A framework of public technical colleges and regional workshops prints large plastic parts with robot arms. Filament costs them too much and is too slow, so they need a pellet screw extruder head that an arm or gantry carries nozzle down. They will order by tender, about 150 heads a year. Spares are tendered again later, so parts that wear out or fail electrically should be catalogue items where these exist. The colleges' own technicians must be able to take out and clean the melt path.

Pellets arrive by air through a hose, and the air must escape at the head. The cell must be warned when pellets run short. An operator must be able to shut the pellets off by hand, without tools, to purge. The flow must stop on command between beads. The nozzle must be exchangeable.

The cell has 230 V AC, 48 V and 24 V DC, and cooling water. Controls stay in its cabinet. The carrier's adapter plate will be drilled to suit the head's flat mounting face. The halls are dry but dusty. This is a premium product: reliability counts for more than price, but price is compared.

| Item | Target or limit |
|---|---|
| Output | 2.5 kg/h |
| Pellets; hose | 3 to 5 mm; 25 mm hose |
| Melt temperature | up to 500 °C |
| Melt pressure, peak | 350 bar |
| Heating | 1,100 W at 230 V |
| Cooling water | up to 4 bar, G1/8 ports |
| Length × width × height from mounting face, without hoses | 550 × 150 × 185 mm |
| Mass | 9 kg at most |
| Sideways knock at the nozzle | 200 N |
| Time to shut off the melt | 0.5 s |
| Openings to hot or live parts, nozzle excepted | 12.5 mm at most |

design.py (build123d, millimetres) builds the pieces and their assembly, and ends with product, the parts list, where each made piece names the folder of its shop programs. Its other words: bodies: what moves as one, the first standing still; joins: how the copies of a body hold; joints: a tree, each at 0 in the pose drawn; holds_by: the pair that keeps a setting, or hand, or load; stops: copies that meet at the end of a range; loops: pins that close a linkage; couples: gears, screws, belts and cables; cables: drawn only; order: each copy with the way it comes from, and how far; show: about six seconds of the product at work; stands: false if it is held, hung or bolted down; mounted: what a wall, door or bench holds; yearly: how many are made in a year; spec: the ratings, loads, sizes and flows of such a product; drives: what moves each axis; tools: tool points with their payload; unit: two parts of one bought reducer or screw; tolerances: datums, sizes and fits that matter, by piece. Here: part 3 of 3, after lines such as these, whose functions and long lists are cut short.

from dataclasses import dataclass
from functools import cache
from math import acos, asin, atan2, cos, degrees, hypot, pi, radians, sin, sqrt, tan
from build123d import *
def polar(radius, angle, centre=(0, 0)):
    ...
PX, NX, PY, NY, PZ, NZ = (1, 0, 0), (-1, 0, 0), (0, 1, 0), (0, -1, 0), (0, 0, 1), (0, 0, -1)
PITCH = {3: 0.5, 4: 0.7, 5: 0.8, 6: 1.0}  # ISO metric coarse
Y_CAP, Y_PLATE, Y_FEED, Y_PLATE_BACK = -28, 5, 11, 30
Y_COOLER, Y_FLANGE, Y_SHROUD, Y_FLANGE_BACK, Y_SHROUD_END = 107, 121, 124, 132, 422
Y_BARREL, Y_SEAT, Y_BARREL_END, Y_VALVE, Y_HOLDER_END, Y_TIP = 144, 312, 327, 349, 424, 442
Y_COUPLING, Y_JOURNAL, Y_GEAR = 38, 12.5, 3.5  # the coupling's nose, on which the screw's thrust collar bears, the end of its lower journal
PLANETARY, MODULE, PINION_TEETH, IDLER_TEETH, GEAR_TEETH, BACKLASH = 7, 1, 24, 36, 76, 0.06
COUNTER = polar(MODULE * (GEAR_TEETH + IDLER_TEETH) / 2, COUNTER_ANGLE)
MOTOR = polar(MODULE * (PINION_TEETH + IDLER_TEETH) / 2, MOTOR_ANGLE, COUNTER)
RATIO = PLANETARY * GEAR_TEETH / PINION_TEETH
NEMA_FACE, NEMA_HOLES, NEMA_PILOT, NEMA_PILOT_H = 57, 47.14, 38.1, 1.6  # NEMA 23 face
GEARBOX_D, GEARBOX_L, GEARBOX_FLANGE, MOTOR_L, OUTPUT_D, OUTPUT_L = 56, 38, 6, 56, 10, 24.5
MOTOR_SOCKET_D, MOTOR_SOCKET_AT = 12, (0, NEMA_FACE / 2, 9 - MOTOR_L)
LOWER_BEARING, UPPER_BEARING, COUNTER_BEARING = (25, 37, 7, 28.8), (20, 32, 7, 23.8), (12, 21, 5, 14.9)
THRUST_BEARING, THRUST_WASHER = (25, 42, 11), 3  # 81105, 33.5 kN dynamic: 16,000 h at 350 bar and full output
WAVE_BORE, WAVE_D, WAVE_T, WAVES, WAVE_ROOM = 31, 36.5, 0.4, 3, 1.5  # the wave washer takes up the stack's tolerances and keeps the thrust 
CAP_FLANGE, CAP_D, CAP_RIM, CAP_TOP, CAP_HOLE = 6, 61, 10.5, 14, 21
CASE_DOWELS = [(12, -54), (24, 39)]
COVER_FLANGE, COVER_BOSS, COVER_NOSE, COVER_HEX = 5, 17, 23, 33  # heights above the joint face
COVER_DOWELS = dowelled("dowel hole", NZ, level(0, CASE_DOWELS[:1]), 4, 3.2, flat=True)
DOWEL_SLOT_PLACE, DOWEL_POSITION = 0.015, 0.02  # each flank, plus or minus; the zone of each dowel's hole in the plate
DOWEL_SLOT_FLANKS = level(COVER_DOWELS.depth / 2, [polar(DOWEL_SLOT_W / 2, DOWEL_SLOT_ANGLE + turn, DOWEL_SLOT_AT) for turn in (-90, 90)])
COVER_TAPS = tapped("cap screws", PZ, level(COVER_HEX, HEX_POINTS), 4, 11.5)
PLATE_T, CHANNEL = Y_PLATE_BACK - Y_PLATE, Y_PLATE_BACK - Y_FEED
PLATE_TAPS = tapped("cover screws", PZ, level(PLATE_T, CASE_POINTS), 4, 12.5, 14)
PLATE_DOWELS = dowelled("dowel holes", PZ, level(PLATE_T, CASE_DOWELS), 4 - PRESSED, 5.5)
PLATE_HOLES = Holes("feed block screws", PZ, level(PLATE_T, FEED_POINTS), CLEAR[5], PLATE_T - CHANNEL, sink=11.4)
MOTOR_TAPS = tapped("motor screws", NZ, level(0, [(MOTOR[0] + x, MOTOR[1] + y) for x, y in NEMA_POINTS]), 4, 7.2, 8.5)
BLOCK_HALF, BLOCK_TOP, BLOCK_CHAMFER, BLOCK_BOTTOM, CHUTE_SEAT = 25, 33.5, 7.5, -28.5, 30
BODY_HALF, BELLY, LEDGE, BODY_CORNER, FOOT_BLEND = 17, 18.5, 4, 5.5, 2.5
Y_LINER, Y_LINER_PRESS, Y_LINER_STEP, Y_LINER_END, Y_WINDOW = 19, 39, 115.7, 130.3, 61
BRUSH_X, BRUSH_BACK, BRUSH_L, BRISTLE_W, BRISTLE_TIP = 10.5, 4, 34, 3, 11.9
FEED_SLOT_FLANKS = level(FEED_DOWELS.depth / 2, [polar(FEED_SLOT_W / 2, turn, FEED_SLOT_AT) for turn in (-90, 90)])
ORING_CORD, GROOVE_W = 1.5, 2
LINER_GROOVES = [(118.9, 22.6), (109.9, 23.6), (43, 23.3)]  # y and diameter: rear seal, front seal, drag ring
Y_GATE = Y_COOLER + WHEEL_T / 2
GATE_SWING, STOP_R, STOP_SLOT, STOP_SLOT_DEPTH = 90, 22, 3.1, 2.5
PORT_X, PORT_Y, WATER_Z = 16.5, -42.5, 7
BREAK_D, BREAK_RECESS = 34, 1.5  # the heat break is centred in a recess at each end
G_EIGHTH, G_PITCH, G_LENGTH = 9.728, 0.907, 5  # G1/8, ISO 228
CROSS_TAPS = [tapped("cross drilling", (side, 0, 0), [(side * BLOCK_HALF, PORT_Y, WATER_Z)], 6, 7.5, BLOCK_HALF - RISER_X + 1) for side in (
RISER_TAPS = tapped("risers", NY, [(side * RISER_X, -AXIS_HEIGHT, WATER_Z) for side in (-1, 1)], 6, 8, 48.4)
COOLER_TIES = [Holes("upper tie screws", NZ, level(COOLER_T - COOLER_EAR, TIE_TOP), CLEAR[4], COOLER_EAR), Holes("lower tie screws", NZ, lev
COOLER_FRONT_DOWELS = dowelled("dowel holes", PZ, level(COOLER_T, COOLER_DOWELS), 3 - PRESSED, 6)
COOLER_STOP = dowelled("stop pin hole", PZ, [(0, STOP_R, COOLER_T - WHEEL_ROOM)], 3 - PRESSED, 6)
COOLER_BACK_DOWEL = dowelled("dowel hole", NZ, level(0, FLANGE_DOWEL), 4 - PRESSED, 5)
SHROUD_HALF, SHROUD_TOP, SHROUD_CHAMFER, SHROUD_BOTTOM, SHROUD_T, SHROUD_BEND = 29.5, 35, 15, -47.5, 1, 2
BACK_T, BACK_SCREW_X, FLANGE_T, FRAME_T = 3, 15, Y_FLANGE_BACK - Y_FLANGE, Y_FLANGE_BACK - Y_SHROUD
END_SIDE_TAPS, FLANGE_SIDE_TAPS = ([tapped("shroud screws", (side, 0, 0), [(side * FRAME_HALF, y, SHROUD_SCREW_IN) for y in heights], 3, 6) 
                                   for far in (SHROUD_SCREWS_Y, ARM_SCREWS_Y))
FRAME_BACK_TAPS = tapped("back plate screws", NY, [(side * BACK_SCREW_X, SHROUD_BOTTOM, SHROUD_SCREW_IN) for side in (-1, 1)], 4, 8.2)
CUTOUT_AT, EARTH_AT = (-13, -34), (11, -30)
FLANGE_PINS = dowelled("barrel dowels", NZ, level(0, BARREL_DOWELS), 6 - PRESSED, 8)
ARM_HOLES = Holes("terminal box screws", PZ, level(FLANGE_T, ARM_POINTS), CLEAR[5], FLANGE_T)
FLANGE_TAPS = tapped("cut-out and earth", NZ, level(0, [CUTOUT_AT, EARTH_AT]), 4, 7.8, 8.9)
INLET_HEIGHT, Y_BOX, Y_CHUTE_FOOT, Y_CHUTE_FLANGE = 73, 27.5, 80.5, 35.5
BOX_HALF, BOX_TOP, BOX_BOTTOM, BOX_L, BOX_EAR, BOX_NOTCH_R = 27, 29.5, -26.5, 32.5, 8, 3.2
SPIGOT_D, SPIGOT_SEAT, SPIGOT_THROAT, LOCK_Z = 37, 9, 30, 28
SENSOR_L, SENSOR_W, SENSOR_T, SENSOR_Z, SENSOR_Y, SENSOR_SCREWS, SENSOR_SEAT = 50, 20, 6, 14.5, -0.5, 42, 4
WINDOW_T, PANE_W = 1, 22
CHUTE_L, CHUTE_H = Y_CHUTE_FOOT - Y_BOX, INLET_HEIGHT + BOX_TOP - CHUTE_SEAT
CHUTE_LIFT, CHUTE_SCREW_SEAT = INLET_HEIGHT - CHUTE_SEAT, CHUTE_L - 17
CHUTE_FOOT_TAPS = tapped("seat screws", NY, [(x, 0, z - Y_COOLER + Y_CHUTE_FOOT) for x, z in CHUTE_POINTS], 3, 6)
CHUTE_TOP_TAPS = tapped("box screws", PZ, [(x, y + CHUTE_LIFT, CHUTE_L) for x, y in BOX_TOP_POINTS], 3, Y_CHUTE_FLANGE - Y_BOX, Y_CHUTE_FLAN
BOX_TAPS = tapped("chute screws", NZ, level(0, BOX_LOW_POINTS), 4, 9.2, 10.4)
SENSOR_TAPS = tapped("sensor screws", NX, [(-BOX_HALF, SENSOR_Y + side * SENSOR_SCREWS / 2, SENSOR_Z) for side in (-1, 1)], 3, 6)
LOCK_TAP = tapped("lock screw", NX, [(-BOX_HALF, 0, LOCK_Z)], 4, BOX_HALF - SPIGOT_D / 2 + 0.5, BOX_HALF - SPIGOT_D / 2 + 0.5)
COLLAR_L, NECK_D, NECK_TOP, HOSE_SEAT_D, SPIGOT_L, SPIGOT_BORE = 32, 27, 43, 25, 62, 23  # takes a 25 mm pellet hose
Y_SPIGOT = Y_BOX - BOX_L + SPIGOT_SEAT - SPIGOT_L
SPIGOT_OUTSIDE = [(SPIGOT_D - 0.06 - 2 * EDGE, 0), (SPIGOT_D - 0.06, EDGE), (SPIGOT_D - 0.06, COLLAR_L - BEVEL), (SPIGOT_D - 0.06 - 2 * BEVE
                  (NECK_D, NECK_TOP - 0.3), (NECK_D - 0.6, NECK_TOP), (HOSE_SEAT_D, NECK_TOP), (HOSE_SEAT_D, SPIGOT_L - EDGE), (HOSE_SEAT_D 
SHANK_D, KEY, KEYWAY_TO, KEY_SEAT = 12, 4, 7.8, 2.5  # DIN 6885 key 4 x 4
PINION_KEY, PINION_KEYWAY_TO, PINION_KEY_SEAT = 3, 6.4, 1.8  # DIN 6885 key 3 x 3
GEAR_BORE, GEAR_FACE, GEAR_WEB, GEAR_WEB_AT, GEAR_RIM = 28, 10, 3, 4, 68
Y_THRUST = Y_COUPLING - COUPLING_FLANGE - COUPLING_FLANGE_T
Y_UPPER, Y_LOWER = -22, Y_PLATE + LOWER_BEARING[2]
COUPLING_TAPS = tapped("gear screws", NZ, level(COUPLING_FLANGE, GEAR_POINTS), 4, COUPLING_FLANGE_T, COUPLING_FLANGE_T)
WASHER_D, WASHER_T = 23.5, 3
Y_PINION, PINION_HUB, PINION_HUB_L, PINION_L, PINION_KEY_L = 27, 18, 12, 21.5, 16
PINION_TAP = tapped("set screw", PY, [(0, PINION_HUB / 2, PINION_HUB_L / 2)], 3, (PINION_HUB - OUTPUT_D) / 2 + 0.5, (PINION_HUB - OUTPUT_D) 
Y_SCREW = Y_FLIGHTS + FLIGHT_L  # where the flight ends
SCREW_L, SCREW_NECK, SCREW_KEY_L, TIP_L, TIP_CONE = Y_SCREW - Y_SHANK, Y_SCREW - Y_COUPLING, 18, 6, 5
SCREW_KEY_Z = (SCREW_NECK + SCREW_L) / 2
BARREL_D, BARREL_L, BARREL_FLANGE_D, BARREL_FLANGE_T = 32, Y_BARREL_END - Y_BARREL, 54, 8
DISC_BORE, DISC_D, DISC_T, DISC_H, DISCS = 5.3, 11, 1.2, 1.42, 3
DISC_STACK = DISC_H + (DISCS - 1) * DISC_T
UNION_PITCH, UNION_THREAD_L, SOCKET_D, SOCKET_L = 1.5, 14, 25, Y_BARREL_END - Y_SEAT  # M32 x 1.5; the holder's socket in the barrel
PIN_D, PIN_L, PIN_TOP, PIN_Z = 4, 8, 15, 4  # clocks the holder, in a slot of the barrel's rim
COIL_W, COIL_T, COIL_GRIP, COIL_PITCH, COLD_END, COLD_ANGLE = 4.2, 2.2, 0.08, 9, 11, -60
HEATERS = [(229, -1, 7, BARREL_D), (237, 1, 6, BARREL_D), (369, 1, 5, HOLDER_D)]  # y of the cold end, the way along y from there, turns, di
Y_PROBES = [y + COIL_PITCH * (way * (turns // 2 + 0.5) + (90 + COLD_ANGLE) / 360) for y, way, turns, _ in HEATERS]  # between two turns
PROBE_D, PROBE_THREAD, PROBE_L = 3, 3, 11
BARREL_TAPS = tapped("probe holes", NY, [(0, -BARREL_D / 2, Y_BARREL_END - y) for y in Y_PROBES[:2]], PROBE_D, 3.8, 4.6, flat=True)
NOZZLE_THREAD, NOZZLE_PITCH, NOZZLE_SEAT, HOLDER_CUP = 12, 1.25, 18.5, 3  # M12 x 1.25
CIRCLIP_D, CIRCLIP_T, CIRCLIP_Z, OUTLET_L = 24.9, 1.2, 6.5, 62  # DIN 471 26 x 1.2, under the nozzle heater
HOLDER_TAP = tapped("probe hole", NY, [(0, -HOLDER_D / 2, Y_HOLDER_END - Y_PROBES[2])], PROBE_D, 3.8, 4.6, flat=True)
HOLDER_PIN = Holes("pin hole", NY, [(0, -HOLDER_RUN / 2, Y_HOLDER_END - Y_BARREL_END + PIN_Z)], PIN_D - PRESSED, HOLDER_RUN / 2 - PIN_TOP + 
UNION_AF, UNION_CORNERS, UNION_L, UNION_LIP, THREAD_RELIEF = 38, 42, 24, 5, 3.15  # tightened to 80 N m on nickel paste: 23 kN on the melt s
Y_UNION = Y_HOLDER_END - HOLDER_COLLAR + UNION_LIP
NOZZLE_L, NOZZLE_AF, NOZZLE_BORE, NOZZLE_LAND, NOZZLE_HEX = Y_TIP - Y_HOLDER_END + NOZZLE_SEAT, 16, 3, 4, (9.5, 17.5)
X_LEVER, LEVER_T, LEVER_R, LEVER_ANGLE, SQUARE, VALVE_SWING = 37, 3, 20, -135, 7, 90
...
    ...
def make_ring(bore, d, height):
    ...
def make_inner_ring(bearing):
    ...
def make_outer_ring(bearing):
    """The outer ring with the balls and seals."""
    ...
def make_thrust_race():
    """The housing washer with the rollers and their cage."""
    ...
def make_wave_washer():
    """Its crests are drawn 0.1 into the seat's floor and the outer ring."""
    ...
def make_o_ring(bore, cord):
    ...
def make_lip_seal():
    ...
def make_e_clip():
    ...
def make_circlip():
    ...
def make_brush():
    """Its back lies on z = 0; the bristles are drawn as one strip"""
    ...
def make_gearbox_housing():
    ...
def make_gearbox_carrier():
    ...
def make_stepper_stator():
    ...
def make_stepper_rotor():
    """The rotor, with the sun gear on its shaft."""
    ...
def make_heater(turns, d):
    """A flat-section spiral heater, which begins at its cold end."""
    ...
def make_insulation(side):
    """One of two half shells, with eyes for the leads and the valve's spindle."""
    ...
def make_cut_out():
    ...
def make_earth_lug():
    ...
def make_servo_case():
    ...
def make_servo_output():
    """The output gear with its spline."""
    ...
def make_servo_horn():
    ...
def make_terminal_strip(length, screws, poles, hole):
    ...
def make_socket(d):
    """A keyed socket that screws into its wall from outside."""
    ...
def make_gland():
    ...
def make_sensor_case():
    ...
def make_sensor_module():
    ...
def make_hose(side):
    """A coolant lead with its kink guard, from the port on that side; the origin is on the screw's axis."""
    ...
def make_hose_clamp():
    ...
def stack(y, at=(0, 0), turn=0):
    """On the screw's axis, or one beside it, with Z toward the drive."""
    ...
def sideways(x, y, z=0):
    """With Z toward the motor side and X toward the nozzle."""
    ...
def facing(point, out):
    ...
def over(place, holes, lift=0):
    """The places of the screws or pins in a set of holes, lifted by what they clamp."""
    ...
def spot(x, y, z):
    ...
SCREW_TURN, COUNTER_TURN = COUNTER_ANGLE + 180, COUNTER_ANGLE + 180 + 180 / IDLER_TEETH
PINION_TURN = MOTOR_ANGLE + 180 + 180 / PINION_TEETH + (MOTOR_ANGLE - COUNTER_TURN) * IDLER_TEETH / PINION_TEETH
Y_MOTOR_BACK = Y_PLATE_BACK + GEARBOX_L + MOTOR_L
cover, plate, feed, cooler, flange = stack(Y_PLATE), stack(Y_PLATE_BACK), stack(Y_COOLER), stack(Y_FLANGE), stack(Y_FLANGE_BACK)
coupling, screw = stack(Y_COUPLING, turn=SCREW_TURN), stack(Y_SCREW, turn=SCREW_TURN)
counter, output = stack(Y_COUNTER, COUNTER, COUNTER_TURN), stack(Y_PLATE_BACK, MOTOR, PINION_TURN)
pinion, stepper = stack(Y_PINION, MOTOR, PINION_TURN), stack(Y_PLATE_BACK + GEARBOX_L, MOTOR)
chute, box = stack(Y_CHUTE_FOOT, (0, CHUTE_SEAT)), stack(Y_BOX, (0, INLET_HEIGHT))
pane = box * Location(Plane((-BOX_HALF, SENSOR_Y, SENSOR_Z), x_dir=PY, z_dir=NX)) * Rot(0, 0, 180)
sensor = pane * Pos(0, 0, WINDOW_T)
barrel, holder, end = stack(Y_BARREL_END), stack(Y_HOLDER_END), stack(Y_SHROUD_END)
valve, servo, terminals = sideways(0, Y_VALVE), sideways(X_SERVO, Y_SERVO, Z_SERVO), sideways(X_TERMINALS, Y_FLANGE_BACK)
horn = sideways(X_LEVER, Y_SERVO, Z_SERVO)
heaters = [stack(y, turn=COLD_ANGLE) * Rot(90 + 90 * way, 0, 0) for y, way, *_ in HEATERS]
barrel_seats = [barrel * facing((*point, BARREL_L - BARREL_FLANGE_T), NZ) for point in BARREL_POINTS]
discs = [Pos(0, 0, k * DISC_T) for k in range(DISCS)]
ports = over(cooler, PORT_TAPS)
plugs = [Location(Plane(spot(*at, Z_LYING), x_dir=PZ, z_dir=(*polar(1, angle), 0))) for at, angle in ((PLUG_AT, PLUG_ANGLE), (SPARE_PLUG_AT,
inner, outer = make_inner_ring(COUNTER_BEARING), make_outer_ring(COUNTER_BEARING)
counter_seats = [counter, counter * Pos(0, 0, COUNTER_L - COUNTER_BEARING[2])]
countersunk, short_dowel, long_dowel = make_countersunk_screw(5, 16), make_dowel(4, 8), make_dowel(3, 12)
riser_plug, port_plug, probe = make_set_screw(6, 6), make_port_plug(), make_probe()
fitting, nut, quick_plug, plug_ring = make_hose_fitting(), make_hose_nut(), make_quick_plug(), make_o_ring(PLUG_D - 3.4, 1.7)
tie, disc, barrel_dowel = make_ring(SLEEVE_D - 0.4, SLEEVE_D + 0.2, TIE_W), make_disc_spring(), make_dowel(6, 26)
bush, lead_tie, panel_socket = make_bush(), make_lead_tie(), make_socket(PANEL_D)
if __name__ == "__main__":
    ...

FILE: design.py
    lug, toothed_washer, hose_clamp = make_earth_lug(), make_ring(4.3, 8, 0.5), make_hose_clamp()
    earths = [flange * Location(Plane((*EARTH_AT, 0), x_dir=NX, z_dir=NZ)), terminals * Pos(*BOX_EARTH_AT, TERMINAL_FLOOR) * Rot(0, 0, -90)]
    rings = [stack(y) * make_o_ring(d, ORING_CORD) for y, d in LINER_GROOVES]
    assembly = Compound(children=[
        feed * make_feed_block(),  # Feed block-1
        stack(Y_LINER_END) * make_throat_liner(),  # Throat liner-1
        rings[0],  # Rear water seal-1
        rings[1],  # Front water seal-1
        rings[2],  # Drag ring-1
        stack(Y_GATE) * make_feed_gate(),  # Feed gate-1
        cooler * make_cooling_block(),  # Cooling block-1
        *[place * long_dowel for place in over(cooler, COOLER_FRONT_DOWELS, -COOLER_FRONT_DOWELS.depth)],  # Block dowel
        over(cooler, COOLER_STOP, -COOLER_STOP.depth)[0] * make_dowel(3, 8),  # Stop pin-1
        *[place * riser_plug for place in over(cooler, RISER_TAPS, -0.3)],  # Riser plug
        *[over(cooler, holes)[0] * port_plug for holes in CROSS_TAPS],  # Port plug
        *[place * make_cap_screw(4, 16) for place in over(cooler, COOLER_TIES[0])],  # Upper tie screw
        *[place * make_cap_screw(4, 25) for place in over(cooler, COOLER_TIES[1])],  # Lower tie screw
        over(cooler, COOLER_BACK_DOWEL, -COOLER_BACK_DOWEL.depth)[0] * make_dowel(4, 10),  # Flange dowel-1
        flange * make_flange(),  # Flange-1
        *[place * barrel_dowel for place in over(flange, FLANGE_PINS, -FLANGE_PINS.depth)],  # Barrel dowel
        stack(Y_BARREL + BREAK_RECESS) * make_heat_break(),  # Heat break-1
        barrel * make_barrel(),  # Barrel-1
        *[place * layer * disc for layer in discs for place in barrel_seats],  # Disc spring
        *[place * Pos(0, 0, DISC_STACK) * make_cap_screw(5, 45) for place in barrel_seats],  # Barrel screw
        stack(Y_LINER) * make_lip_seal(),  # Dust seal-1
        stack(Y_LOWER + WAVE_ROOM) * make_wave_washer(),  # Wave washer-1
        stack(Y_LOWER) * make_outer_ring(LOWER_BEARING),  # Lower bearing outer ring-1
        stack(Y_LOWER) * make_inner_ring(LOWER_BEARING),  # Lower bearing inner ring-1
        plate * make_drive_plate(),  # Drive plate-1
        *[place * countersunk for place in over(plate, PLATE_HOLES, -0.1)],  # Plate screw
        *[place * short_dowel for place in over(plate, PLATE_DOWELS, -PLATE_DOWELS.depth)],  # Cover dowel
        coupling * make_coupling(),  # Coupling-1
        stack(Y_GEAR, turn=SCREW_TURN) * make_gear(),  # Gear-1
        *[place * make_cap_screw(4, 8) for place in over(coupling, COUPLING_TAPS, GEAR_WEB)],  # Gear screw
        counter * make_countershaft(),  # Countershaft-1
        *[place * inner for place in counter_seats],  # Countershaft bearing inner ring
        *[place * outer for place in counter_seats],  # Countershaft bearing outer ring
        stack(Y_PLATE_BACK, MOTOR) * make_gearbox_housing(),  # Gearbox housing-1
        output * make_gearbox_carrier(),  # Gearbox carrier-1
        stepper * make_stepper_stator(),  # Stepper stator-1
        stepper * make_stepper_rotor(),  # Stepper rotor-1
        stepper * facing(MOTOR_SOCKET_AT, PY) * make_socket(MOTOR_SOCKET_D),  # Motor socket-1
        pinion * Pos(OUTPUT_D / 2 - PINION_KEY_SEAT, 0, PINION_L / 2) * make_key(PINION_KEY, PINION_KEY_L),  # Pinion key-1
        pinion * make_pinion(),  # Pinion-1
        over(pinion, PINION_TAP)[0] * make_set_screw(3, 4),  # Pinion set screw-1
        *[place * make_cap_screw(4, 12) for place in over(plate, MOTOR_TAPS, GEARBOX_FLANGE)],  # Motor screw
        cover * make_gear_cover(),  # Gear cover-1
        *[place * make_cap_screw(4, 16) for place in over(plate, PLATE_TAPS, COVER_FLANGE)],  # Cover screw
        stack(Y_THRUST) * make_ring(*THRUST_BEARING[:2], THRUST_WASHER),  # Thrust bearing shaft washer-1
        stack(Y_THRUST) * make_thrust_race(),  # Thrust bearing housing washer-1
        stack(Y_UPPER) * make_inner_ring(UPPER_BEARING),  # Upper bearing inner ring-1
        stack(Y_UPPER) * make_outer_ring(UPPER_BEARING),  # Upper bearing outer ring-1
        stack(Y_UPPER - UPPER_BEARING[2]) * make_end_washer(),  # End washer-1
        stack(Y_UPPER - UPPER_BEARING[2] - WASHER_T) * make_cap_screw(5, 55),  # Draw bolt-1
        stack(Y_CAP) * make_bearing_cap(),  # Bearing cap-1
        *[place * make_cap_screw(4, 16) for place in over(cover, COVER_TAPS, CAP_FLANGE)],  # Cap screw
        screw * make_screw(),  # Screw-1
        screw * Pos(SHANK_D / 2 - KEY_SEAT, 0, SCREW_KEY_Z) * make_key(KEY, SCREW_KEY_L),  # Screw key-1
        heaters[0] * make_heater(*HEATERS[0][2:]),  # Top heater-1
        heaters[1] * make_heater(*HEATERS[1][2:]),  # Middle heater-1
        heaters[2] * make_heater(*HEATERS[2][2:]),  # Nozzle heater-1
        holder * Pos(0, 0, CIRCLIP_Z) * make_circlip(),  # Heater clip-1
        *[place * probe for place in over(barrel, BARREL_TAPS) + over(holder, HOLDER_TAP)],  # Probe
        stack(Y_SLEEVE[-1]) * make_insulation(Keep.BOTTOM),  # Upper insulation-1
        stack(Y_SLEEVE[-1]) * make_insulation(Keep.TOP),  # Lower insulation-1
        *[stack(y) * tie for y in Y_TIES],  # Insulation tie
        holder * make_nozzle_holder(),  # Nozzle holder-1
        over(holder, HOLDER_PIN, -HOLDER_PIN.depth)[0] * make_dowel(PIN_D, PIN_L),  # Holder pin-1
        stack(Y_UNION) * make_union_nut(),  # Union nut-1
        stack(Y_TIP) * make_nozzle(),  # Nozzle-1
        valve * make_valve_spindle(),  # Valve spindle-1
        valve * Pos(0, 0, -SPINDLE_FACE - CLIP_T) * Rot(0, 0, -90) * make_e_clip(),  # Spindle clip-1
        valve * Pos(0, 0, X_LEVER) * make_valve_lever(),  # Valve lever-1
        valve * Pos(0, 0, X_LEVER + LEVER_T) * make_ring(4.3, 9, 1),  # Lever washer-1
        valve * Pos(0, 0, X_LEVER + LEVER_T + 1) * make_button_screw(4, 8),  # Lever screw-1
        sideways(X_LINK, *LINK_FROM) * Rot(0, 0, LINK_SLOPE) * make_valve_link(),  # Valve link-1
        sideways(X_LEVER, *LINK_FROM) * Rot(180, 0, 0) * make_shoulder_screw(4),  # Horn pivot-1
        sideways(X_LEVER, *LINK_TO) * Rot(180, 0, 0) * make_shoulder_screw(8),  # Lever pivot-1
        sideways(X_LEVER + LEVER_T, *LINK_TO) * make_nut(PIVOT_THREAD, 7, 4),  # Pivot nut-1
        servo * Rot(0, 0, -90) * make_servo_case(),  # Servo case-1
        servo * make_servo_output(),  # Servo output-1
        horn * make_servo_horn(),  # Servo horn-1
        horn * Rot(180, 0, 0) * make_button_screw(3, 6),  # Horn screw-1

        *[terminals * Pos(*point, SERVO_SEAT + SERVO_EAR_T) * make_cap_screw(3, 8) for point in SERVO_POINTS],  # Servo screw
        over(flange, FLANGE_TAPS)[0] * make_cut_out(),  # Thermal cut-out-1
        *[place * lug for place in earths],  # Earth lug
        *[place * Pos(0, 0, 0.8) * toothed_washer for place in earths],  # Toothed washer
        *[place * Pos(0, 0, 1.3) * make_button_screw(4, 6) for place in earths],  # Earth screw
        Pos(spot(0, Y_SHROUD, SHROUD_BOTTOM - BACK_T)) * make_back_plate(),  # Back plate-1
        *[stack(y, (x, SHROUD_BOTTOM - BACK_T)) * lead_tie for x in LANES for y in Y_LEAD_TIES],  # Lead tie
        end * make_end_plate(),  # End plate-1
        *[place * make_button_screw(4, 10) for frame in (flange, end) for place in over(frame, FRAME_BACK_TAPS, BACK_T)],  # Back plate screw
        terminals * make_terminal_box(),  # Terminal box-1
        *[place * make_cap_screw(5, 18) for place in over(flange, ARM_HOLES)],  # Arm screw
        *[terminals * Pos(*point, 0) * bush for point in LEAD_HOLES],  # Lead bush
        over(terminals, TERMINAL_GLAND_TAP)[0] * make_gland(),  # Cable gland-1
        terminals * Pos(*STRIP_AT, TERMINAL_FLOOR) * make_terminal_strip(STRIP_L, STRIP_SCREWS, 4, 3.6),  # Terminal strip-1
        terminals * Pos(*SIGNAL_AT, TERMINAL_FLOOR) * Rot(0, 0, 90) * make_terminal_strip(SIGNAL_L, SIGNAL_SCREWS, SIGNAL_POLES // 2, 2.6),  # Signal strip-1
        *[terminals * Pos(x, y, TERMINAL_FLOOR + 4) * make_cap_screw(3, 8) for x, y, _ in TERMINAL_STRIP_TAPS.mouths],  # Strip screw
        over(terminals, TERMINAL_SOCKET_TAPS)[0] * panel_socket,  # Signal socket-1
        over(terminals, TERMINAL_SOCKET_TAPS)[1] * panel_socket,  # Heater socket-1
        terminals * Pos(0, 0, TERMINAL_H) * make_terminal_lid(),  # Terminal lid-1
        *[place * make_button_screw(3, 8) for place in over(terminals, TERMINAL_LID_TAPS, LID_T)],  # Lid screw
        end * make_shroud(),  # Shroud-1
        *[place * make_button_screw(3, 6) for frame, sides in ((flange, FLANGE_SIDE_TAPS), (end, END_SIDE_TAPS)) for holes in sides for place in over(frame, holes, SHROUD_T)],  # Shroud screw
        Pos(spot(BRUSH_X, Y_WINDOW, CHUTE_SEAT - BRUSH_BACK)) * make_brush(),  # Gate brush-1
        chute * make_chute(),  # Chute-1
        *[place * make_button_screw(3, 30) for place in over(chute, CHUTE_FOOT_TAPS, CHUTE_SEAT - LEDGE)],  # Chute screw
        box * make_inlet_box(),  # Inlet box-1
        *[place * make_cap_screw(3, 14) for place in over(chute, CHUTE_TOP_TAPS, BOX_EAR)],  # Upper box screw
        *[place * make_cap_screw(4, 25) for place in over(box, BOX_TAPS, CHUTE_L - CHUTE_SCREW_SEAT)],  # Lower box screw
        box * Pos(0, 0, BOX_L - SPIGOT_SEAT) * make_spigot(),  # Spigot-1
        over(box, LOCK_TAP, 10 - BOX_HALF + SPIGOT_OUTSIDE[1][0] / 2)[0] * make_cap_screw(4, 10),  # Lock screw-1
        pane * make_sensor_window(),  # Sensor window-1
        sensor * make_sensor_case(),  # Level sensor-1
        sensor * Pos(0, 0, 1) * make_sensor_module(),  # Level sensor module-1
        *[place * make_cap_screw(3, 10) for place in over(box, SENSOR_TAPS, WINDOW_T + SENSOR_SEAT)],  # Sensor screw
        *[place * fitting for place in ports],  # Hose fitting
        *[place * nut for place in ports],  # Hose nut
        Pos(spot(0, 0, 0)) * make_hose(-1),  # Supply hose-1
        Pos(spot(0, 0, 0)) * make_hose(1),  # Return hose-1
        *[place * Pos(0, 0, -CLAMP_W - 2) * hose_clamp for place in plugs],  # Hose clamp
        *[place * quick_plug for place in plugs],  # Quick-connect plug
        *[place * Pos(0, 0, 16.1) * plug_ring for place in plugs],  # Plug ring
    ])


# ==== Product
def made(folder, material, finish=None, **more):
    return {"folder": folder, "material": material, "finish": finish or material, **more}


def bought(name, finish=None, grams=None, material=None, **more):
    return {"bought": name, **{key: value for key, value in (("finish", finish), ("grams", grams), ("material", material)) if value}, **more}


def thread(male, d, pitch, start, end, at=(0, 0)):
    return {"male": male, "d": d, "pitch": pitch, "from": [*at, start], "to": [*at, end]}


def copies(piece, count, first=1):
    return [f"{piece}-{k}" for k in range(first, first + count)]


def put(names, way=None, travel=None, **more):
    step = {"put": [names] if isinstance(names, str) else names, **more}
    return step | {"from": list(way), "travel": travel} if way else step


def group(name, *steps):
    return {"group": name, "steps": list(steps)}


def way_of(place, out):
    return [round(v, 5) for v in (place * Pos(*out)).position - place.position]


def cable(d, finish, *points):
    """Points of (x, y, height above the screw) and the way the cable runs there."""
    return {"d": d, "finish": finish, "through": [["frame", spot(*point), list(way)] for point, way in points]}


def in_box(point, z):
    """A point of the terminal box, as cable() takes it."""
    return X_TERMINALS + z, Y_FLANGE_BACK + point[0], point[1]


def mains_pole(k, row):
    return STRIP_AT[0] + (k - 1.5) * STRIP_L / 4, STRIP_AT[1] + row * STRIP_ROWS / 2


def signal_pole(k, row):
    return SIGNAL_AT[0] + row * STRIP_ROWS / 2, SIGNAL_AT[1] + (2 * k + 1) * SIGNAL_L / SIGNAL_POLES - SIGNAL_L / 2


def onto(pole):
    return [(in_box(pole, TERMINAL_FLOOR + STRIP_H + rise), NX) for rise in (1, -4)]


def contact(which, angle=0, radius=0):
    x, y, z = TERMINAL_SOCKET_TAPS.mouths[which]
    x, z = polar(radius, angle, (x, z))
    return in_box((x, y - PANEL_BACK), z), NZ


def through_bush(which, angle, radius=2.9):
    return [(in_box(polar(radius, angle, LEAD_HOLES[which]), z), PX) for z in (-BUSH_L - 1, TERMINAL_FLOOR + STRIP_H + 3)]


def in_lane(x, from_y, to_y):
    """Along the back plate toward the drive, under the ties."""
    return [((x, y, SHROUD_BOTTOM + 1.5), NY) for y in (from_y, to_y)] if from_y > to_y else []


def heater_lead(zone, neutral):
    y, _, _, d = HEATERS[zone]
    (x, z), (way_x, way_z) = polar((d + COIL_T) / 2 + COLD_END, COLD_ANGLE), polar(1, COLD_ANGLE)
    lane = in_lane(LANES[1] + 2 * neutral - 1, y - 22, Y_LEAD_TIES[0] - 8)
    return cable(WIRE_D, "#e8e2d2 fabric", ((x, y + 2.2 * neutral - 1.1, z), (way_x, 0, way_z)), *lane, *through_bush(1, (90, 0, -90)[zone] + 45 * neutral), *onto(mains_pole(3 if neutral else zone, -1)))


def probe_lead(zone):
    y, (x, z) = Y_PROBES[zone], LEAD_HOLES[0]
    lane = in_lane(LANES[0] + 3 - 2 * zone, y - 18, Y_FLANGE_BACK + x + 16)
    return cable(PROBE_LEAD_D, "#c8c8c8 fabric", ((0, y, 1 - HEATERS[zone][3] / 2 - PROBE_L), NZ), *lane, *through_bush(0, 20 - 60 * zone), *onto(signal_pole((10, 8, 1)[zone], 1)))


def cut_out_lead(side):
    return cable(WIRE_D, "red rubber", ((CUTOUT_AT[0] + 4 * side, Y_FLANGE_BACK + 16, CUTOUT_AT[1]), PY), *through_bush(0, 150 - 30 * side), *onto(signal_pole(6.5 + side / 2, 1)))


ALUMINIUM, SHEET_ALUMINIUM, ALLOY_STEEL, STAINLESS, BLACK = "aluminium 6061-T6", "aluminium 5052-H32", "alloy steel 42CrMo4", "stainless steel 304", "blackened steel"
HOT_STEEL = "stainless steel 420"
HARD_ALUMINIUM = "aluminium 7075-T6"  # for the thin webs that carry the screw's thrust
GEAR_MOTOR = "NEMA 23 stepper motor 1.3 N m 4 A 1.4 mH 48 V with planetary gearbox 7:1"
PULL_OUT, EFFICIENCY, HOSES = 1.05, 0.9, ["Supply hose-1", "Return hose-1"]  # N m that the motor gives while it turns slowly
SERVO, SENSOR = "brushless bus servo 5.5 N m 24 V 2.5 A with position feedback and 25T spline", "capacitive level sensor 50 x 20 x 6, 24 V PNP"
SHUT, SHELLS = round(HORN_SWING, 1), ["Upper insulation-1", "Lower insulation-1"]
THRUST = "cylindrical roller thrust bearing 81105, 25 x 42 x 11, greased"

product = {
    "name": "Pellet screw extruder head for a robot arm",
    "yearly": 150,
    "pieces": {
        "Bearing cap": made("bearing_cap", ALUMINIUM),
        "Gear cover": made("gear_cover", HARD_ALUMINIUM),
        "Drive plate": made("drive_plate", HARD_ALUMINIUM),
        "Feed block": made("feed_block", ALUMINIUM),
        "Cooling block": made("cooling_block", ALUMINIUM),
        "Flange": made("flange", ALUMINIUM),
        "Chute": made("chute", ALUMINIUM),
        "Inlet box": made("inlet_box", ALUMINIUM),
        "Spigot": made("spigot", ALUMINIUM),
        "Sensor window": made("sensor_window", "PC", "clear"),
        "Throat liner": made("throat_liner", "stainless steel 420"),
        "Feed gate": made("feed_gate", "stainless steel 303"),
        "Coupling": made("coupling", ALLOY_STEEL, BLACK),
        "End washer": made("end_washer", ALLOY_STEEL, BLACK),
        "Gear": made("gear", ALLOY_STEEL),
        "Countershaft": made("countershaft", ALLOY_STEEL),
        "Pinion": made("pinion", ALLOY_STEEL),
        "Screw": made("screw", HOT_STEEL, "chrome"),
        "Heat break": made("heat_break", HOT_STEEL),
        "Barrel": made("barrel", HOT_STEEL, threads=[thread(True, BARREL_D, UNION_PITCH, 0, UNION_THREAD_L)]),
        "Nozzle holder": made("nozzle_holder", HOT_STEEL, threads=[thread(False, NOZZLE_THREAD, NOZZLE_PITCH, 0, NOZZLE_SEAT - 2)]),
        "Union nut": made("union_nut", HOT_STEEL, threads=[thread(False, BARREL_D, UNION_PITCH, UNION_LIP + THREAD_RELIEF, UNION_L)]),
        "Nozzle": made("nozzle", HOT_STEEL, threads=[thread(True, NOZZLE_THREAD, NOZZLE_PITCH, NOZZLE_HEX[1] + 2.5, NOZZLE_L - 4.1)]),
        "Valve spindle": made("valve_spindle", HOT_STEEL),
        "Valve lever": made("valve_lever", STAINLESS),
        "Valve link": made("valve_link", "phosphor bronze"),
        "Shroud": made("shroud", STAINLESS),
        "Back plate": made("back_plate", ALUMINIUM),
        "End plate": made("end_plate", SHEET_ALUMINIUM),
        "Terminal box": made("terminal_box", ALUMINIUM),
        "Terminal lid": made("terminal_lid", SHEET_ALUMINIUM),
        "Stepper stator": bought(GEAR_MOTOR, "black paint", 500, "electrical steel M400-50A",
                                 threads=[{"male": False, "d": MOTOR_SOCKET_D, "pitch": 1, "from": list(MOTOR_SOCKET_AT), "to": list(Vector(MOTOR_SOCKET_AT) - Vector(PY) * PANEL_BACK)}]),
        "Stepper rotor": bought(GEAR_MOTOR, "steel", 200, "steel C45"),
        "Gearbox housing": bought(GEAR_MOTOR, "aluminium", 400, ALUMINIUM),
        "Gearbox carrier": bought(GEAR_MOTOR, "steel", 220, "steel C45"),
        "Lower bearing inner ring": bought("BEARING 6805"),
        "Lower bearing outer ring": bought("BEARING 6805"),
        "Upper bearing inner ring": bought("BEARING 6804", BLACK),
        "Upper bearing outer ring": bought("BEARING 6804", BLACK),
        "Countershaft bearing inner ring": bought("BEARING 6801"),
        "Countershaft bearing outer ring": bought("BEARING 6801"),
        "Thrust bearing shaft washer": bought(THRUST, "steel", 21, "bearing steel 100Cr6"),
        "Thrust bearing housing washer": bought(THRUST, "steel", 32, "bearing steel 100Cr6"),
        "Wave washer": bought("bearing preload wave washer 31 x 36.5 x 0.4, 3 high when free, 80 N at 1.5", BLACK, 0.9, "spring steel", flexible=True),
        "Dust seal": bought("rotary shaft lip seal 20 x 30 x 5 FKM", "brown rubber", 4, "rubber FKM"),
        "Front water seal": bought("ORING 23.5x1.5", material="rubber FKM"),
        "Rear water seal": bought("ORING 22.5x1.5", material="rubber FKM"),
        "Drag ring": bought("ORING 23x1.5", material="silicone"),  # 50 Shore, greased
        "Gate brush": bought("nylon strip brush, back 4 x 4, 34 long, trim 14", "black plastic", 1.5, "PA6"),
        "Screw key": bought("parallel key DIN 6885 A 4 x 4 x 18", "steel", 2.2, "steel C45"),
        "Pinion key": bought("parallel key DIN 6885 A 3 x 3 x 16", "steel", 1.1, "steel C45"),
        "Top heater": bought("spiral heater 230 V 450 W, 32 x 63", STAINLESS, 46, STAINLESS),
        "Middle heater": bought("spiral heater 230 V 350 W, 32 x 54", STAINLESS, 40, STAINLESS),
        "Nozzle heater": bought("spiral heater 230 V 300 W, 26 x 45", STAINLESS, 28, STAINLESS),
        "Heater clip": bought("circlip DIN 471 26 x 1.2", STAINLESS, 2, "stainless spring steel 301"),
        "Probe": bought("duplex PT100 class A temperature sensor, M3 screw-in, 600 C", STAINLESS, 2, STAINLESS, threads=[thread(True, PROBE_D, PITCH[PROBE_D], 0, -PROBE_THREAD)]),
        "Thermal cut-out": bought("thermal cut-out 80 C 250 V 10 A, manual reset, M4 stud", "white ceramic", 6, "ceramic", threads=[thread(True, 4, PITCH[4], 0, -6)]),
        "Upper insulation": bought("insulating half shell, mineral fibre, 52 x 250, 650 C", "#e8e2d2 fabric", 22, "glass fibre felt"),
        "Lower insulation": bought("insulating half shell with eyes, mineral fibre, 52 x 250, 650 C", "#e8e2d2 fabric", 22, "glass fibre felt"),
        "Insulation tie": bought("stainless steel cable tie 4.6 x 200", STAINLESS, 2, STAINLESS, flexible=True),
        "Servo case": bought(SERVO, "black paint", 78, ALUMINIUM),
        "Servo output": bought(SERVO, "steel", 3, "steel C45", threads=[thread(False, 3, PITCH[3], -SPLINE_L, 6 - SPLINE_L)]),
        "Servo horn": bought("aluminium horn 25T, 16 long, M4", "aluminium", 2, ALUMINIUM, threads=[thread(False, PIVOT_THREAD, PITCH[PIVOT_THREAD], 0, HORN_T, HORN_CRANK)]),
        "Horn pivot": bought("low-head shoulder screw 5 x 5, M4 x 4", STAINLESS, 1.6, STAINLESS, threads=[thread(True, PIVOT_THREAD, PITCH[PIVOT_THREAD], 0, -4)]),
        "Lever pivot": bought("low-head shoulder screw 5 x 5, M4 x 8", STAINLESS, 2, STAINLESS, threads=[thread(True, PIVOT_THREAD, PITCH[PIVOT_THREAD], 0, -8)]),
        "Pivot nut": bought("all-metal lock nut DIN 980 V M4", STAINLESS, 0.9, STAINLESS, threads=[thread(False, PIVOT_THREAD, PITCH[PIVOT_THREAD], 0, 4)]),
        "Spindle clip": bought("DIN6799 8", STAINLESS),
        "Level sensor": bought(SENSOR, "#e4e3d8 plastic", 6, "PBT-GF30"),
        "Level sensor module": bought(SENSOR, "#3c3d56 plastic", 6, "epoxy"),
        "Terminal strip": bought("ceramic terminal block, 4 poles, 450 V 16 A", "white ceramic", 22, "ceramic"),
        "Signal strip": bought("terminal block, 12 poles in each of two tiers, 160 V 6 A", "#3c8c50 plastic", 20, "PA6 V0"),
        "Earth lug": bought("ring terminal M4 for the earth wire", "tin", 1, "copper"),
        "Motor socket": bought("power inlet M12 T-coded, 4 poles, 63 V 12 A", "nickel", 14, "brass C360", threads=[thread(True, MOTOR_SOCKET_D, 1, 0, -PANEL_THREAD)]),
        "Signal socket": bought("panel connector M16, 24 poles, 60 V 3 A, with leads", "nickel", 22, "brass C360", threads=[thread(True, PANEL_D, PANEL_PITCH, 0, -PANEL_THREAD)]),
        "Heater socket": bought("mains panel connector M16, 4 poles and earth, 250 V 6 A, with leads", "nickel", 22, "brass C360", threads=[thread(True, PANEL_D, PANEL_PITCH, 0, -PANEL_THREAD)]),
        "Lead bush": bought("silicone sleeve grommet 11 x 9 x 20", "black rubber", 0.9, "silicone"),
        "Cable gland": bought("cable gland M8 x 1.25 for cables of 3 to 5", "nickel", 6, "brass C360", threads=[thread(True, GLAND_D, GLAND_PITCH, 0, -GLAND_THREAD)]),
        "Lead tie": bought("coated stainless steel cable tie 4.6 x 100, cut short", STAINLESS, 0.35, STAINLESS, flexible=True),
        "Port plug": bought("sealing screw plug M6 with bonded seal", "zinc steel", 3, STAINLESS, threads=[thread(True, 6, PITCH[6], 0, -3.5)]),
        "Hose fitting": bought("compression fitting G1/8 with sealing ring, for hose 11 x 8", "chrome", 11, "brass C360", threads=[thread(True, G_EIGHTH, G_PITCH, 0, -G_LENGTH), thread(True, 13, 0.75, NUT_FROM - 0.5, 7)]),
        "Hose nut": bought("knurled union nut M13 x 0.75 for hose 11 x 8", "chrome", 6, "brass C360", threads=[thread(False, 13, 0.75, NUT_FROM, 8)]),
        "Supply hose": bought("coolant hose 11 x 8 EPDM with kink guard, 170 long", "black rubber", 10, "rubber EPDM", tube=HOSE_D),
        "Return hose": bought("coolant hose 11 x 8 EPDM with kink guard, 100 long", "black rubber", 6, "rubber EPDM", tube=HOSE_D),
        "Hose clamp": bought("one-ear hose clamp 11.3 x 6", STAINLESS, 1.5, STAINLESS),
        "Quick-connect plug": bought("quick-connect plug with barb for hose 11 x 8", "chrome", 24, "brass C360"),
        "Plug ring": bought("ORING 10x1.7", "#c8281e rubber", material="silicone"),
        "Cap screw": bought("ISO4762 M4x16", BLACK),
        "Cover screw": bought("ISO4762 M4x16", BLACK),
        "Upper tie screw": bought("ISO4762 M4x16", BLACK),  # class 12.9: the four ties carry the 11 kN of thrust
        "Lower tie screw": bought("ISO4762 M4x25", BLACK),
        "Barrel screw": bought("ISO4762 M5x45", STAINLESS),  # heat-resistant 1.4980, drawn up to 6.5 kN each: 26 kN cold and 21 hot, against 11 kN of thrust
        "Disc spring": bought("conical spring washer DIN 6796 5.3 x 11 x 1.2, heat-resistant, 1.55 high when free", STAINLESS, 0.7, "stainless spring steel 301"),
        "Plate screw": bought("ISO10642 M5x16", BLACK),
        # The drive's screws and the horn's are set with thread locker; those of the hot lever are locked by metal alone
        "Gear screw": bought("ISO4762 M4x8", BLACK),
        "Motor screw": bought("ISO4762 M4x12", BLACK),
        "Draw bolt": bought("ISO4762 M5x55", BLACK),
        "Pinion set screw": bought("ISO4026 M3x4", BLACK),
        "Riser plug": bought("ISO4026 M6x6", STAINLESS),  # set in thread sealant
        "Lever screw": bought("ISO7380 M4x8", STAINLESS),
        "Lever washer": bought("conical lock washer DIN 6796 4.3 x 9 x 1", STAINLESS, 0.4, STAINLESS),
        "Horn screw": bought("ISO7380 M3x6", STAINLESS),
        "Servo screw": bought("ISO4762 M3x8", BLACK),
        "Strip screw": bought("ISO4762 M3x8", BLACK),
        "Arm screw": bought("ISO4762 M5x18", BLACK),
        "Earth screw": bought("ISO7380 M4x6", STAINLESS),
        "Toothed washer": bought("toothed lock washer DIN 6797 A 4.3", STAINLESS, 0.14, STAINLESS),
        "Back plate screw": bought("ISO7380 M4x10", STAINLESS),
        "Lid screw": bought("ISO7380 M3x8", STAINLESS),
        "Shroud screw": bought("ISO7380 M3x6", STAINLESS),
        "Chute screw": bought("ISO7380 M3x30", BLACK),
        "Upper box screw": bought("ISO4762 M3x14", BLACK),
        "Lower box screw": bought("ISO4762 M4x25", BLACK),
        "Lock screw": bought("ISO4762 M4x10", BLACK),
        "Sensor screw": bought("ISO4762 M3x10", BLACK),
        "Block dowel": bought("ISO2338 3x12"),
        "Stop pin": bought("ISO2338 3x8"),
        "Flange dowel": bought("ISO2338 4x10"),
        "Cover dowel": bought("ISO2338 4x8"),
        "Barrel dowel": bought("ISO2338 6x26", STAINLESS),
        "Holder pin": bought("ISO2338 4x8", STAINLESS),
    },
    "bodies": {
        "frame": ["Drive plate-1"],
        "screw": ["Screw-1", "Screw key-1", "Coupling-1", "Gear-1", *copies("Gear screw", 6), "End washer-1", "Draw bolt-1",
                  "Lower bearing inner ring-1", "Upper bearing inner ring-1", "Thrust bearing shaft washer-1"],
        "countershaft": ["Countershaft-1", *copies("Countershaft bearing inner ring", 2)],
        "pinion": ["Gearbox carrier-1", "Pinion-1", "Pinion key-1", "Pinion set screw-1"],
        "rotor": ["Stepper rotor-1"],
        "gate": ["Feed gate-1"],
        "horn": ["Servo output-1", "Servo horn-1", "Horn screw-1", "Horn pivot-1"],
        "link": ["Valve link-1"],
        "valve": ["Valve spindle-1", "Spindle clip-1", "Valve lever-1", "Lever washer-1", "Lever screw-1", "Lever pivot-1", "Pivot nut-1"],
    },
    "joins": [
        ["Throat liner-1", "Feed block-1", "press"],
        ["Dust seal-1", "Feed block-1", "press"],
        ["Lower bearing inner ring-1", "Coupling-1", "press"],
        ["Upper bearing inner ring-1", "Coupling-1", "press"],
        *[[ring_copy, "Countershaft-1", "press"] for ring_copy in copies("Countershaft bearing inner ring", 2)],
        *[[pin, "Cooling block-1", "press"] for pin in (*copies("Block dowel", 2), "Stop pin-1", "Flange dowel-1")],
        *[[pin, "Drive plate-1", "press"] for pin in copies("Cover dowel", 2)],
        *[[pin, "Flange-1", "press"] for pin in copies("Barrel dowel", 2)],
        ["Holder pin-1", "Nozzle holder-1", "press"],
        ["Spindle clip-1", "Valve spindle-1", "snap"],
        ["Heater clip-1", "Nozzle holder-1", "snap"],
        # The heaters are wound 0.3 under size and spring on; the insulation is squeezed on to them by its ties
        ["Top heater-1", "Barrel-1", "press"],
        ["Middle heater-1", "Barrel-1", "press"],
        ["Nozzle heater-1", "Nozzle holder-1", "press"],
        *[[band, shell, "tie"] for shell in SHELLS for band in copies("Insulation tie", 3)],
        *[[band, "Back plate-1", "tie"] for band in copies("Lead tie", 4)],
        *[[hose, f"{end}-{k}", "press"] for k, hose in enumerate(HOSES, 1) for end in ("Hose fitting", "Quick-connect plug")],
        *[[f"Hose clamp-{k}", hose, "crimp"] for k, hose in enumerate(HOSES, 1)],
    ],
    "joints": [
        {"name": "screw", "type": "hinge", "on": "frame", "moves": "screw", "at": spot(0, Y_PLATE, 0), "axis": NY},
        {"name": "countershaft", "type": "hinge", "on": "frame", "moves": "countershaft", "at": spot(COUNTER[0], Y_PLATE, COUNTER[1]), "axis": NY},
        {"name": "pinion", "type": "hinge", "on": "frame", "moves": "pinion", "at": spot(MOTOR[0], Y_PLATE_BACK, MOTOR[1]), "axis": NY},
        {"name": "rotor", "type": "hinge", "on": "frame", "moves": "rotor", "at": spot(MOTOR[0], Y_MOTOR_BACK - MOTOR_L / 2, MOTOR[1]), "axis": NY},
        {"name": "feed gate", "type": "hinge", "on": "frame", "moves": "gate", "at": spot(0, Y_COOLER, 0), "axis": PY, "range": [0, GATE_SWING], "holds_by": ["Drag ring-1", "Feed gate-1"]},
        {"name": "anti-ooze", "type": "hinge", "on": "frame", "moves": "horn", "at": spot(X_SERVO, Y_SERVO, Z_SERVO), "axis": NX, "range": [0, SHUT]},
        {"name": "link", "type": "hinge", "on": "horn", "moves": "link", "at": spot(X_LINK, *LINK_FROM), "axis": PX},
        {"name": "valve", "type": "hinge", "on": "frame", "moves": "valve", "at": spot(0, Y_VALVE, 0), "axis": PX},
    ],
    "stops": [{"joint": "feed gate", "at": end, "between": ["Feed gate-1", "Stop pin-1"]} for end in (0, GATE_SWING)],
    "loops": [{"between": ["link", "valve"], "at": spot(X_LINK, *LINK_TO), "axis": PX}],
    "couples": [
        {"follows": "countershaft", "drive": "screw", "ratio": -GEAR_TEETH / IDLER_TEETH, "between": ["Countershaft-1", "Gear-1"]},
        {"follows": "pinion", "drive": "countershaft", "ratio": -IDLER_TEETH / PINION_TEETH, "between": ["Pinion-1", "Countershaft-1"]},
        {"follows": "rotor", "drive": "pinion", "ratio": PLANETARY, "between": ["Stepper rotor-1", "Gearbox carrier-1"], "unit": True},
    ],
    "drives": [
        # The rated torque takes 0.75 N m of the motor, which pulls out at 0.95 at full output (41 rpm) and at 0.8 at 60 rpm. Its driver's current limit keeps the screw to the peak
        {"joint": "screw", "by": ["Stepper stator-1", "Stepper rotor-1"], "rated": 15, "peak": round(PULL_OUT * RATIO * EFFICIENCY), "speed": 360},
        # The valve takes 1.2 N m through melt, and 2.2 to break away against 350 bar; with the link's friction that is 1.3 and 1.7 at the horn. At rest it takes none
        {"joint": "anti-ooze", "by": ["Servo case-1", "Servo output-1"], "rated": 1.8, "peak": 5.5, "speed": 300},
    ],
    "tools": [{"on": "Nozzle-1", "at": spot(0, Y_TIP, 0), "payload_kg": 0}],
    # Supply, all from the cell's cabinet, whose stop button drops the contactor of the first three rails:
    # 230 V 4.8 A at the heater socket, behind a 30 mA RCD, a two-pole contactor and a fuse for each zone: three solid-state relays feed poles 1 to 3 and the heaters; pole 4 is their neutral.
    # Earth goes from the socket to the lug of the terminal box, and from there to the lug of the flange.
    # 48 V 4 A a phase at the motor socket: the stepper's four cores, from a driver that reports a stall. There is no brake and no encoder.
    # 24 V 2.5 A at the signal socket: the servo, whose RS-485 pair reports its angle and load. The screw turns only while the zones are hot and the valve reads open.
    # 24 V 0.2 A at the signal socket: the level sensor, to a digital input; the contactor's coil, through the thermal cut-out, which opens if the coolant fails.
    # Each probe has two PT100 at 1 mA: one to its zone's controller, which also trips if full power brings no rise, and one to a limiter that drops the contactor at 520 C.
    "cables": [
        *[heater_lead(zone, neutral) for zone in range(3) for neutral in (False, True)],
        *[cable(WIRE_D, "blue rubber" if k == 3 else "brown rubber", contact(1, 160 - 47 * k, 4.5), *onto(mains_pole(k, 1))) for k in range(4)],
        cable(WIRE_D, "#9ac020 rubber", ((EARTH_AT[0], Y_FLANGE_BACK + 6, EARTH_AT[1] - 9), PY), ((EARTH_AT[0], 190, -31), PY), through_bush(1, 200)[0],
              (in_box(polar(2.9, 200, LEAD_HOLES[1]), TERMINAL_FLOOR + 12), PX), (in_box((BOX_EARTH_AT[0] - 9, BOX_EARTH_AT[1]), TERMINAL_FLOOR + 6), NX)),
        cable(WIRE_D, "#9ac020 rubber", contact(1, 90, 1), (in_box((MAINS_X, -38), 35), NZ), (in_box((BOX_EARTH_AT[0] - 9, BOX_EARTH_AT[1]), TERMINAL_FLOOR + 6), NX)),
        *[probe_lead(zone) for zone in range(3)],
        *[cut_out_lead(side) for side in (-1, 1)],
        *[cable(2.4, "grey rubber", contact(0, 100 + 60 * k, 3), *onto(signal_pole(2 + 3 * k, -1))) for k in range(3)],
        cable(2.4, "black rubber", *[((MOTOR[0], Y_MOTOR_BACK - MOTOR_L - MOTOR_SOCKET_AT[2], MOTOR[1] + NEMA_FACE / 2 - PANEL_BACK - k), NZ) for k in (0, 1)]),  # socket to windings
        cable(2.4, "black rubber", (in_box((SERVO_AT[0] + SERVO_W / 2, signal_pole(0, 1)[1] + 6), 36), PY), *onto(signal_pole(0, 1))),
        cable(3.5, "#b4b4b8 plastic", ((-31, 28.4, 72.5), PY), ((-29.8, 50, 65.5), (0.1, 1, -0.45)), ((-17, 70, 58), (1, 0.4, -0.2)), ((22, 84, 50), (1, 0.7, -0.25)), ((62, 145, 38), (0.6, 1, -0.3)),
              *[(in_box((TERMINAL_GLAND_TAP.mouths[0][0], TERMINAL_TOP + y), TERMINAL_GLAND_TAP.mouths[0][2]), NZ) for y in (GLAND_L, -GLAND_THREAD)], *onto(signal_pole(4, 1))),
    ],
    "order": [
        put("Feed block-1"),
        group("liner", put("Throat liner-1"), put("Drag ring-1", in_place="opened")),
        put("@liner", NY, 135),
        put("Feed gate-1", PY, 100),
        put(["Front water seal-1", "Rear water seal-1"], in_place="opened"),
        group("cooler", put("Cooling block-1"), put([*copies("Block dowel", 2), "Stop pin-1"], NY, 15), put("Flange dowel-1", PY, 15), put(copies("Riser plug", 2), NZ, 10),
              put("Port plug-1", NX, 10), put("Port plug-2", PX, 10), put(copies("Hose fitting", 2), NY, 10)),
        put("@cooler", PY, 60),
        put([*copies("Upper tie screw", 2), *copies("Lower tie screw", 2)], PY, 30),
        group("flange", put("Flange-1"), put(copies("Barrel dowel", 2), PY, 12)),
        put("@flange", PY, 20),
        put("Heat break-1", PY, 15),
        put("Barrel-1", PY, 15),
        *[put(copies("Disc spring", 4, 1 + 4 * k), PY, 10) for k in range(DISCS)],
        put(copies("Barrel screw", 4), PY, 50),
        put("Dust seal-1", NY, 20),
        put("Wave washer-1", NY, 15),
        put("Drive plate-1", NY, 30),
        put([*copies("Plate screw", 4), *copies("Cover dowel", 2)], NY, 20),
        group("coupling", put("Coupling-1"), put("Gear-1", PY, 55), put(copies("Gear screw", 6), PY, 12),
              put(["Lower bearing inner ring-1", "Lower bearing outer ring-1"], PY, 42)),
        put("@coupling", NY, 45),
        group("countershaft", put("Countershaft-1"),
              put(["Countershaft bearing inner ring-1", "Countershaft bearing outer ring-1"], PY, 10), put(["Countershaft bearing inner ring-2", "Countershaft bearing outer ring-2"], NY, 10)),
        put("@countershaft", NY, 45),
        group("motor", put(["Gearbox housing-1", "Gearbox carrier-1", "Stepper stator-1", "Stepper rotor-1"]), put("Motor socket-1", PZ, 12), put("Pinion key-1", way_of(stack(0, turn=PINION_TURN), PX), 8),
              put("Pinion-1", NY, 25), put("Pinion set screw-1", way_of(stack(0, turn=PINION_TURN), PY), 8)),
        put("@motor", PY, 30),
        put(copies("Motor screw", 4), PY, 15),
        put("Gear cover-1", NY, 45),
        put(copies("Cover screw", 6), NY, 20),
        put(["Thrust bearing shaft washer-1", "Thrust bearing housing washer-1"], NY, 25),
        put(["Upper bearing inner ring-1", "Upper bearing outer ring-1"], NY, 12),
        put("End washer-1", NY, 10),
        put("Bearing cap-1", NY, 20),
        put(copies("Cap screw", 6), NY, 20),
        group("screw", put("Screw-1"), put("Screw key-1", way_of(stack(0, turn=SCREW_TURN), PX), 8)),
        put("@screw", PY, 320),
        put("Draw bolt-1", NY, 70),
        put("Top heater-1", PY, 170),
        put("Middle heater-1", PY, 100),
        group("holder", put("Nozzle holder-1"), put("Holder pin-1", NZ, 8)),

        put("@holder", PY, 20),
        put("Union nut-1", PY, 115),
        put("Valve spindle-1", PX, 30),
        put("Spindle clip-1", PZ, 15),
        put("Nozzle heater-1", PY, 62),
        put("Heater clip-1", PY, 10),
        put(copies("Probe", 3), NZ, 12),
        put("Nozzle-1", PY, 22),
        put(["Thermal cut-out-1", "Earth lug-1"], PY, 10),
        put("Toothed washer-1", PY, 10),
        put("Earth screw-1", PY, 12),
        put("Upper insulation-1", PZ, 30),
        put("Lower insulation-1", NZ, 30),
        put(copies("Insulation tie", 3), in_place="tied"),
        put("Back plate-1", NZ, 20),
        put(copies("Back plate screw", 2), NZ, 12),
        put("End plate-1", PY, 35),
        put(copies("Back plate screw", 2, 3), NZ, 12),
        put(copies("Lead tie", 4), in_place="tied"),
        group("terminal box", put("Terminal box-1"), put(["Servo case-1", "Servo output-1"], PX, 55), put(copies("Servo screw", 4), PX, 40),
              put(copies("Lead bush", 2), in_place="opened"),
              put(["Terminal strip-1", "Signal strip-1"], PX, 45), put(copies("Strip screw", 4), PX, 45), put("Earth lug-2", PX, 42), put("Toothed washer-2", PX, 42), put("Earth screw-2", PX, 46),
              put("Cable gland-1", PZ, 10), put(["Signal socket-1", "Heater socket-1"], PZ, 12),
              put("Servo horn-1", NX, 8), put("Horn screw-1", NX, 8), put("Valve link-1", NX, 5), put("Horn pivot-1", NX, 10),
              put("Valve lever-1", PX, 5), put("Lever pivot-1", NX, 15), put("Pivot nut-1", PX, 8)),
        put("@terminal box", PX, 40),
        put(copies("Arm screw", 2), NY, 22),
        put("Lever washer-1", PX, 5),
        put("Lever screw-1", PX, 12),
        put("Terminal lid-1", PX, 10),
        put(copies("Lid screw", 4), PX, 12),
        put("Shroud-1", PZ, 90),
        put(["Shroud screw-1", "Shroud screw-2", "Shroud screw-5", "Shroud screw-6"], NX, 10),
        put(["Shroud screw-3", "Shroud screw-4", "Shroud screw-7", "Shroud screw-8"], PX, 10),
        put("Gate brush-1", PZ, 22),
        put("Chute-1", PZ, 20),
        put(copies("Chute screw", 4), NZ, 35),
        put("Inlet box-1", NY, 20),
        put(copies("Upper box screw", 2), NY, 40),
        put(copies("Lower box screw", 2), PY, 45),
        put("Spigot-1", NY, 15),
        put("Sensor window-1", NX, 10),
        put(["Level sensor-1", "Level sensor module-1"], NX, 10),
        put([*copies("Sensor screw", 2), "Lock screw-1"], NX, 15),
        put(copies("Hose nut", 2), NY, 22),
        put(HOSES, in_place="threaded"),
        put("Hose clamp-1", (*polar(1, PLUG_ANGLE), 0), 10),
        put("Hose clamp-2", PX, 10),
        put("Quick-connect plug-1", (*polar(1, PLUG_ANGLE), 0), 15),
        put("Quick-connect plug-2", PX, 15),
        put(copies("Plug ring", 2), in_place="opened"),
    ],
    "show": [
        {"move": {"anti-ooze": SHUT}, "seconds": 0.5},
        {"move": {"feed gate": GATE_SWING}, "seconds": 0.7},
        {"move": {"feed gate": 0}, "seconds": 0.7},
        {"move": {"anti-ooze": 0}, "seconds": 0.5},
        {"move": {"screw": 1080}, "seconds": 3, "steady": True},
        {"move": {"anti-ooze": SHUT}, "seconds": 0.5},
    ],
    "tolerances": {
        "Gear cover": {"datums": [[0, CASE_DOWELS[0][1], 0], [*CASE_DOWELS[0], COVER_DOWELS.depth / 2], [round(v, 3) for v in DOWEL_SLOT_FLANKS[0]]],
                       "features": [{"at": [round(v, 3) for v in flank], "place": DOWEL_SLOT_PLACE} for flank in DOWEL_SLOT_FLANKS]},
        "Feed block": {"features": [{"at": [round(v, 3) for v in flank], "place": DOWEL_SLOT_PLACE} for flank in FEED_SLOT_FLANKS]},
        "Drive plate": {"features": [{"at": [*at, PLATE_T - PLATE_DOWELS.depth / 2], "size": "H7", "position": DOWEL_POSITION} for at in CASE_DOWELS]},
    },
    "stands": False,
    "mounted": ["Drive plate-1", "Cooling block-1"],
    "spec": {
        "grams": 7000,
        "size": [None, 500, 166],
        "volts": 230,
        "watts": 1100,
        "hot": {"Top heater-1": 500, "Middle heater-1": 500, "Nozzle heater-1": 500},
        "mates": [["Drive plate-1", "NEMA 23"], ["Cooling block-1", "G1/8"]],
        "loads": [{"joint": "screw", "newton_metres": 21}, {"in": "Barrel-1", "bar": 350}, {"in": "Cooling block-1", "bar": 4},
                  {"on": "Screw-1", "newtons": 11000, "way": NY, "at": spot(0, Y_SCREW + TIP_L, 0)},
                  {"on": "Nozzle-1", "newtons": 200, "way": PX, "at": spot(0, Y_TIP - 2, 0)},
                  {"on": "Spigot-1", "newtons": 150, "way": PX, "at": spot(-HOSE_SEAT_D / 2, Y_SPIGOT + 8, INLET_HEIGHT)}],
        "work": [{"drive": "anti-ooze", "by": "motor", "out": "valve", "travel": VALVE_SWING, "newtons": 2200, "rated": 1800}],
        "flows": [
            {"of": "water", "bar": 4, "in": spot(-PORT_X, Y_COOLER - 2, PORT_Y), "out": spot(PORT_X, Y_COOLER - 2, PORT_Y), "bore": 3.5},
            # The spigot's slots let the conveying air out and hold the pellets back
            {"of": "plastic pellets", "in": spot(0, Y_SPIGOT + 2, INLET_HEIGHT), "out": spot(0, Y_TIP - 2, 0), "open": {"anti-ooze": 0}, "shut": {"anti-ooze": SHUT}, "bore": NOZZLE_BORE - 0.2},
        ],
    },
}
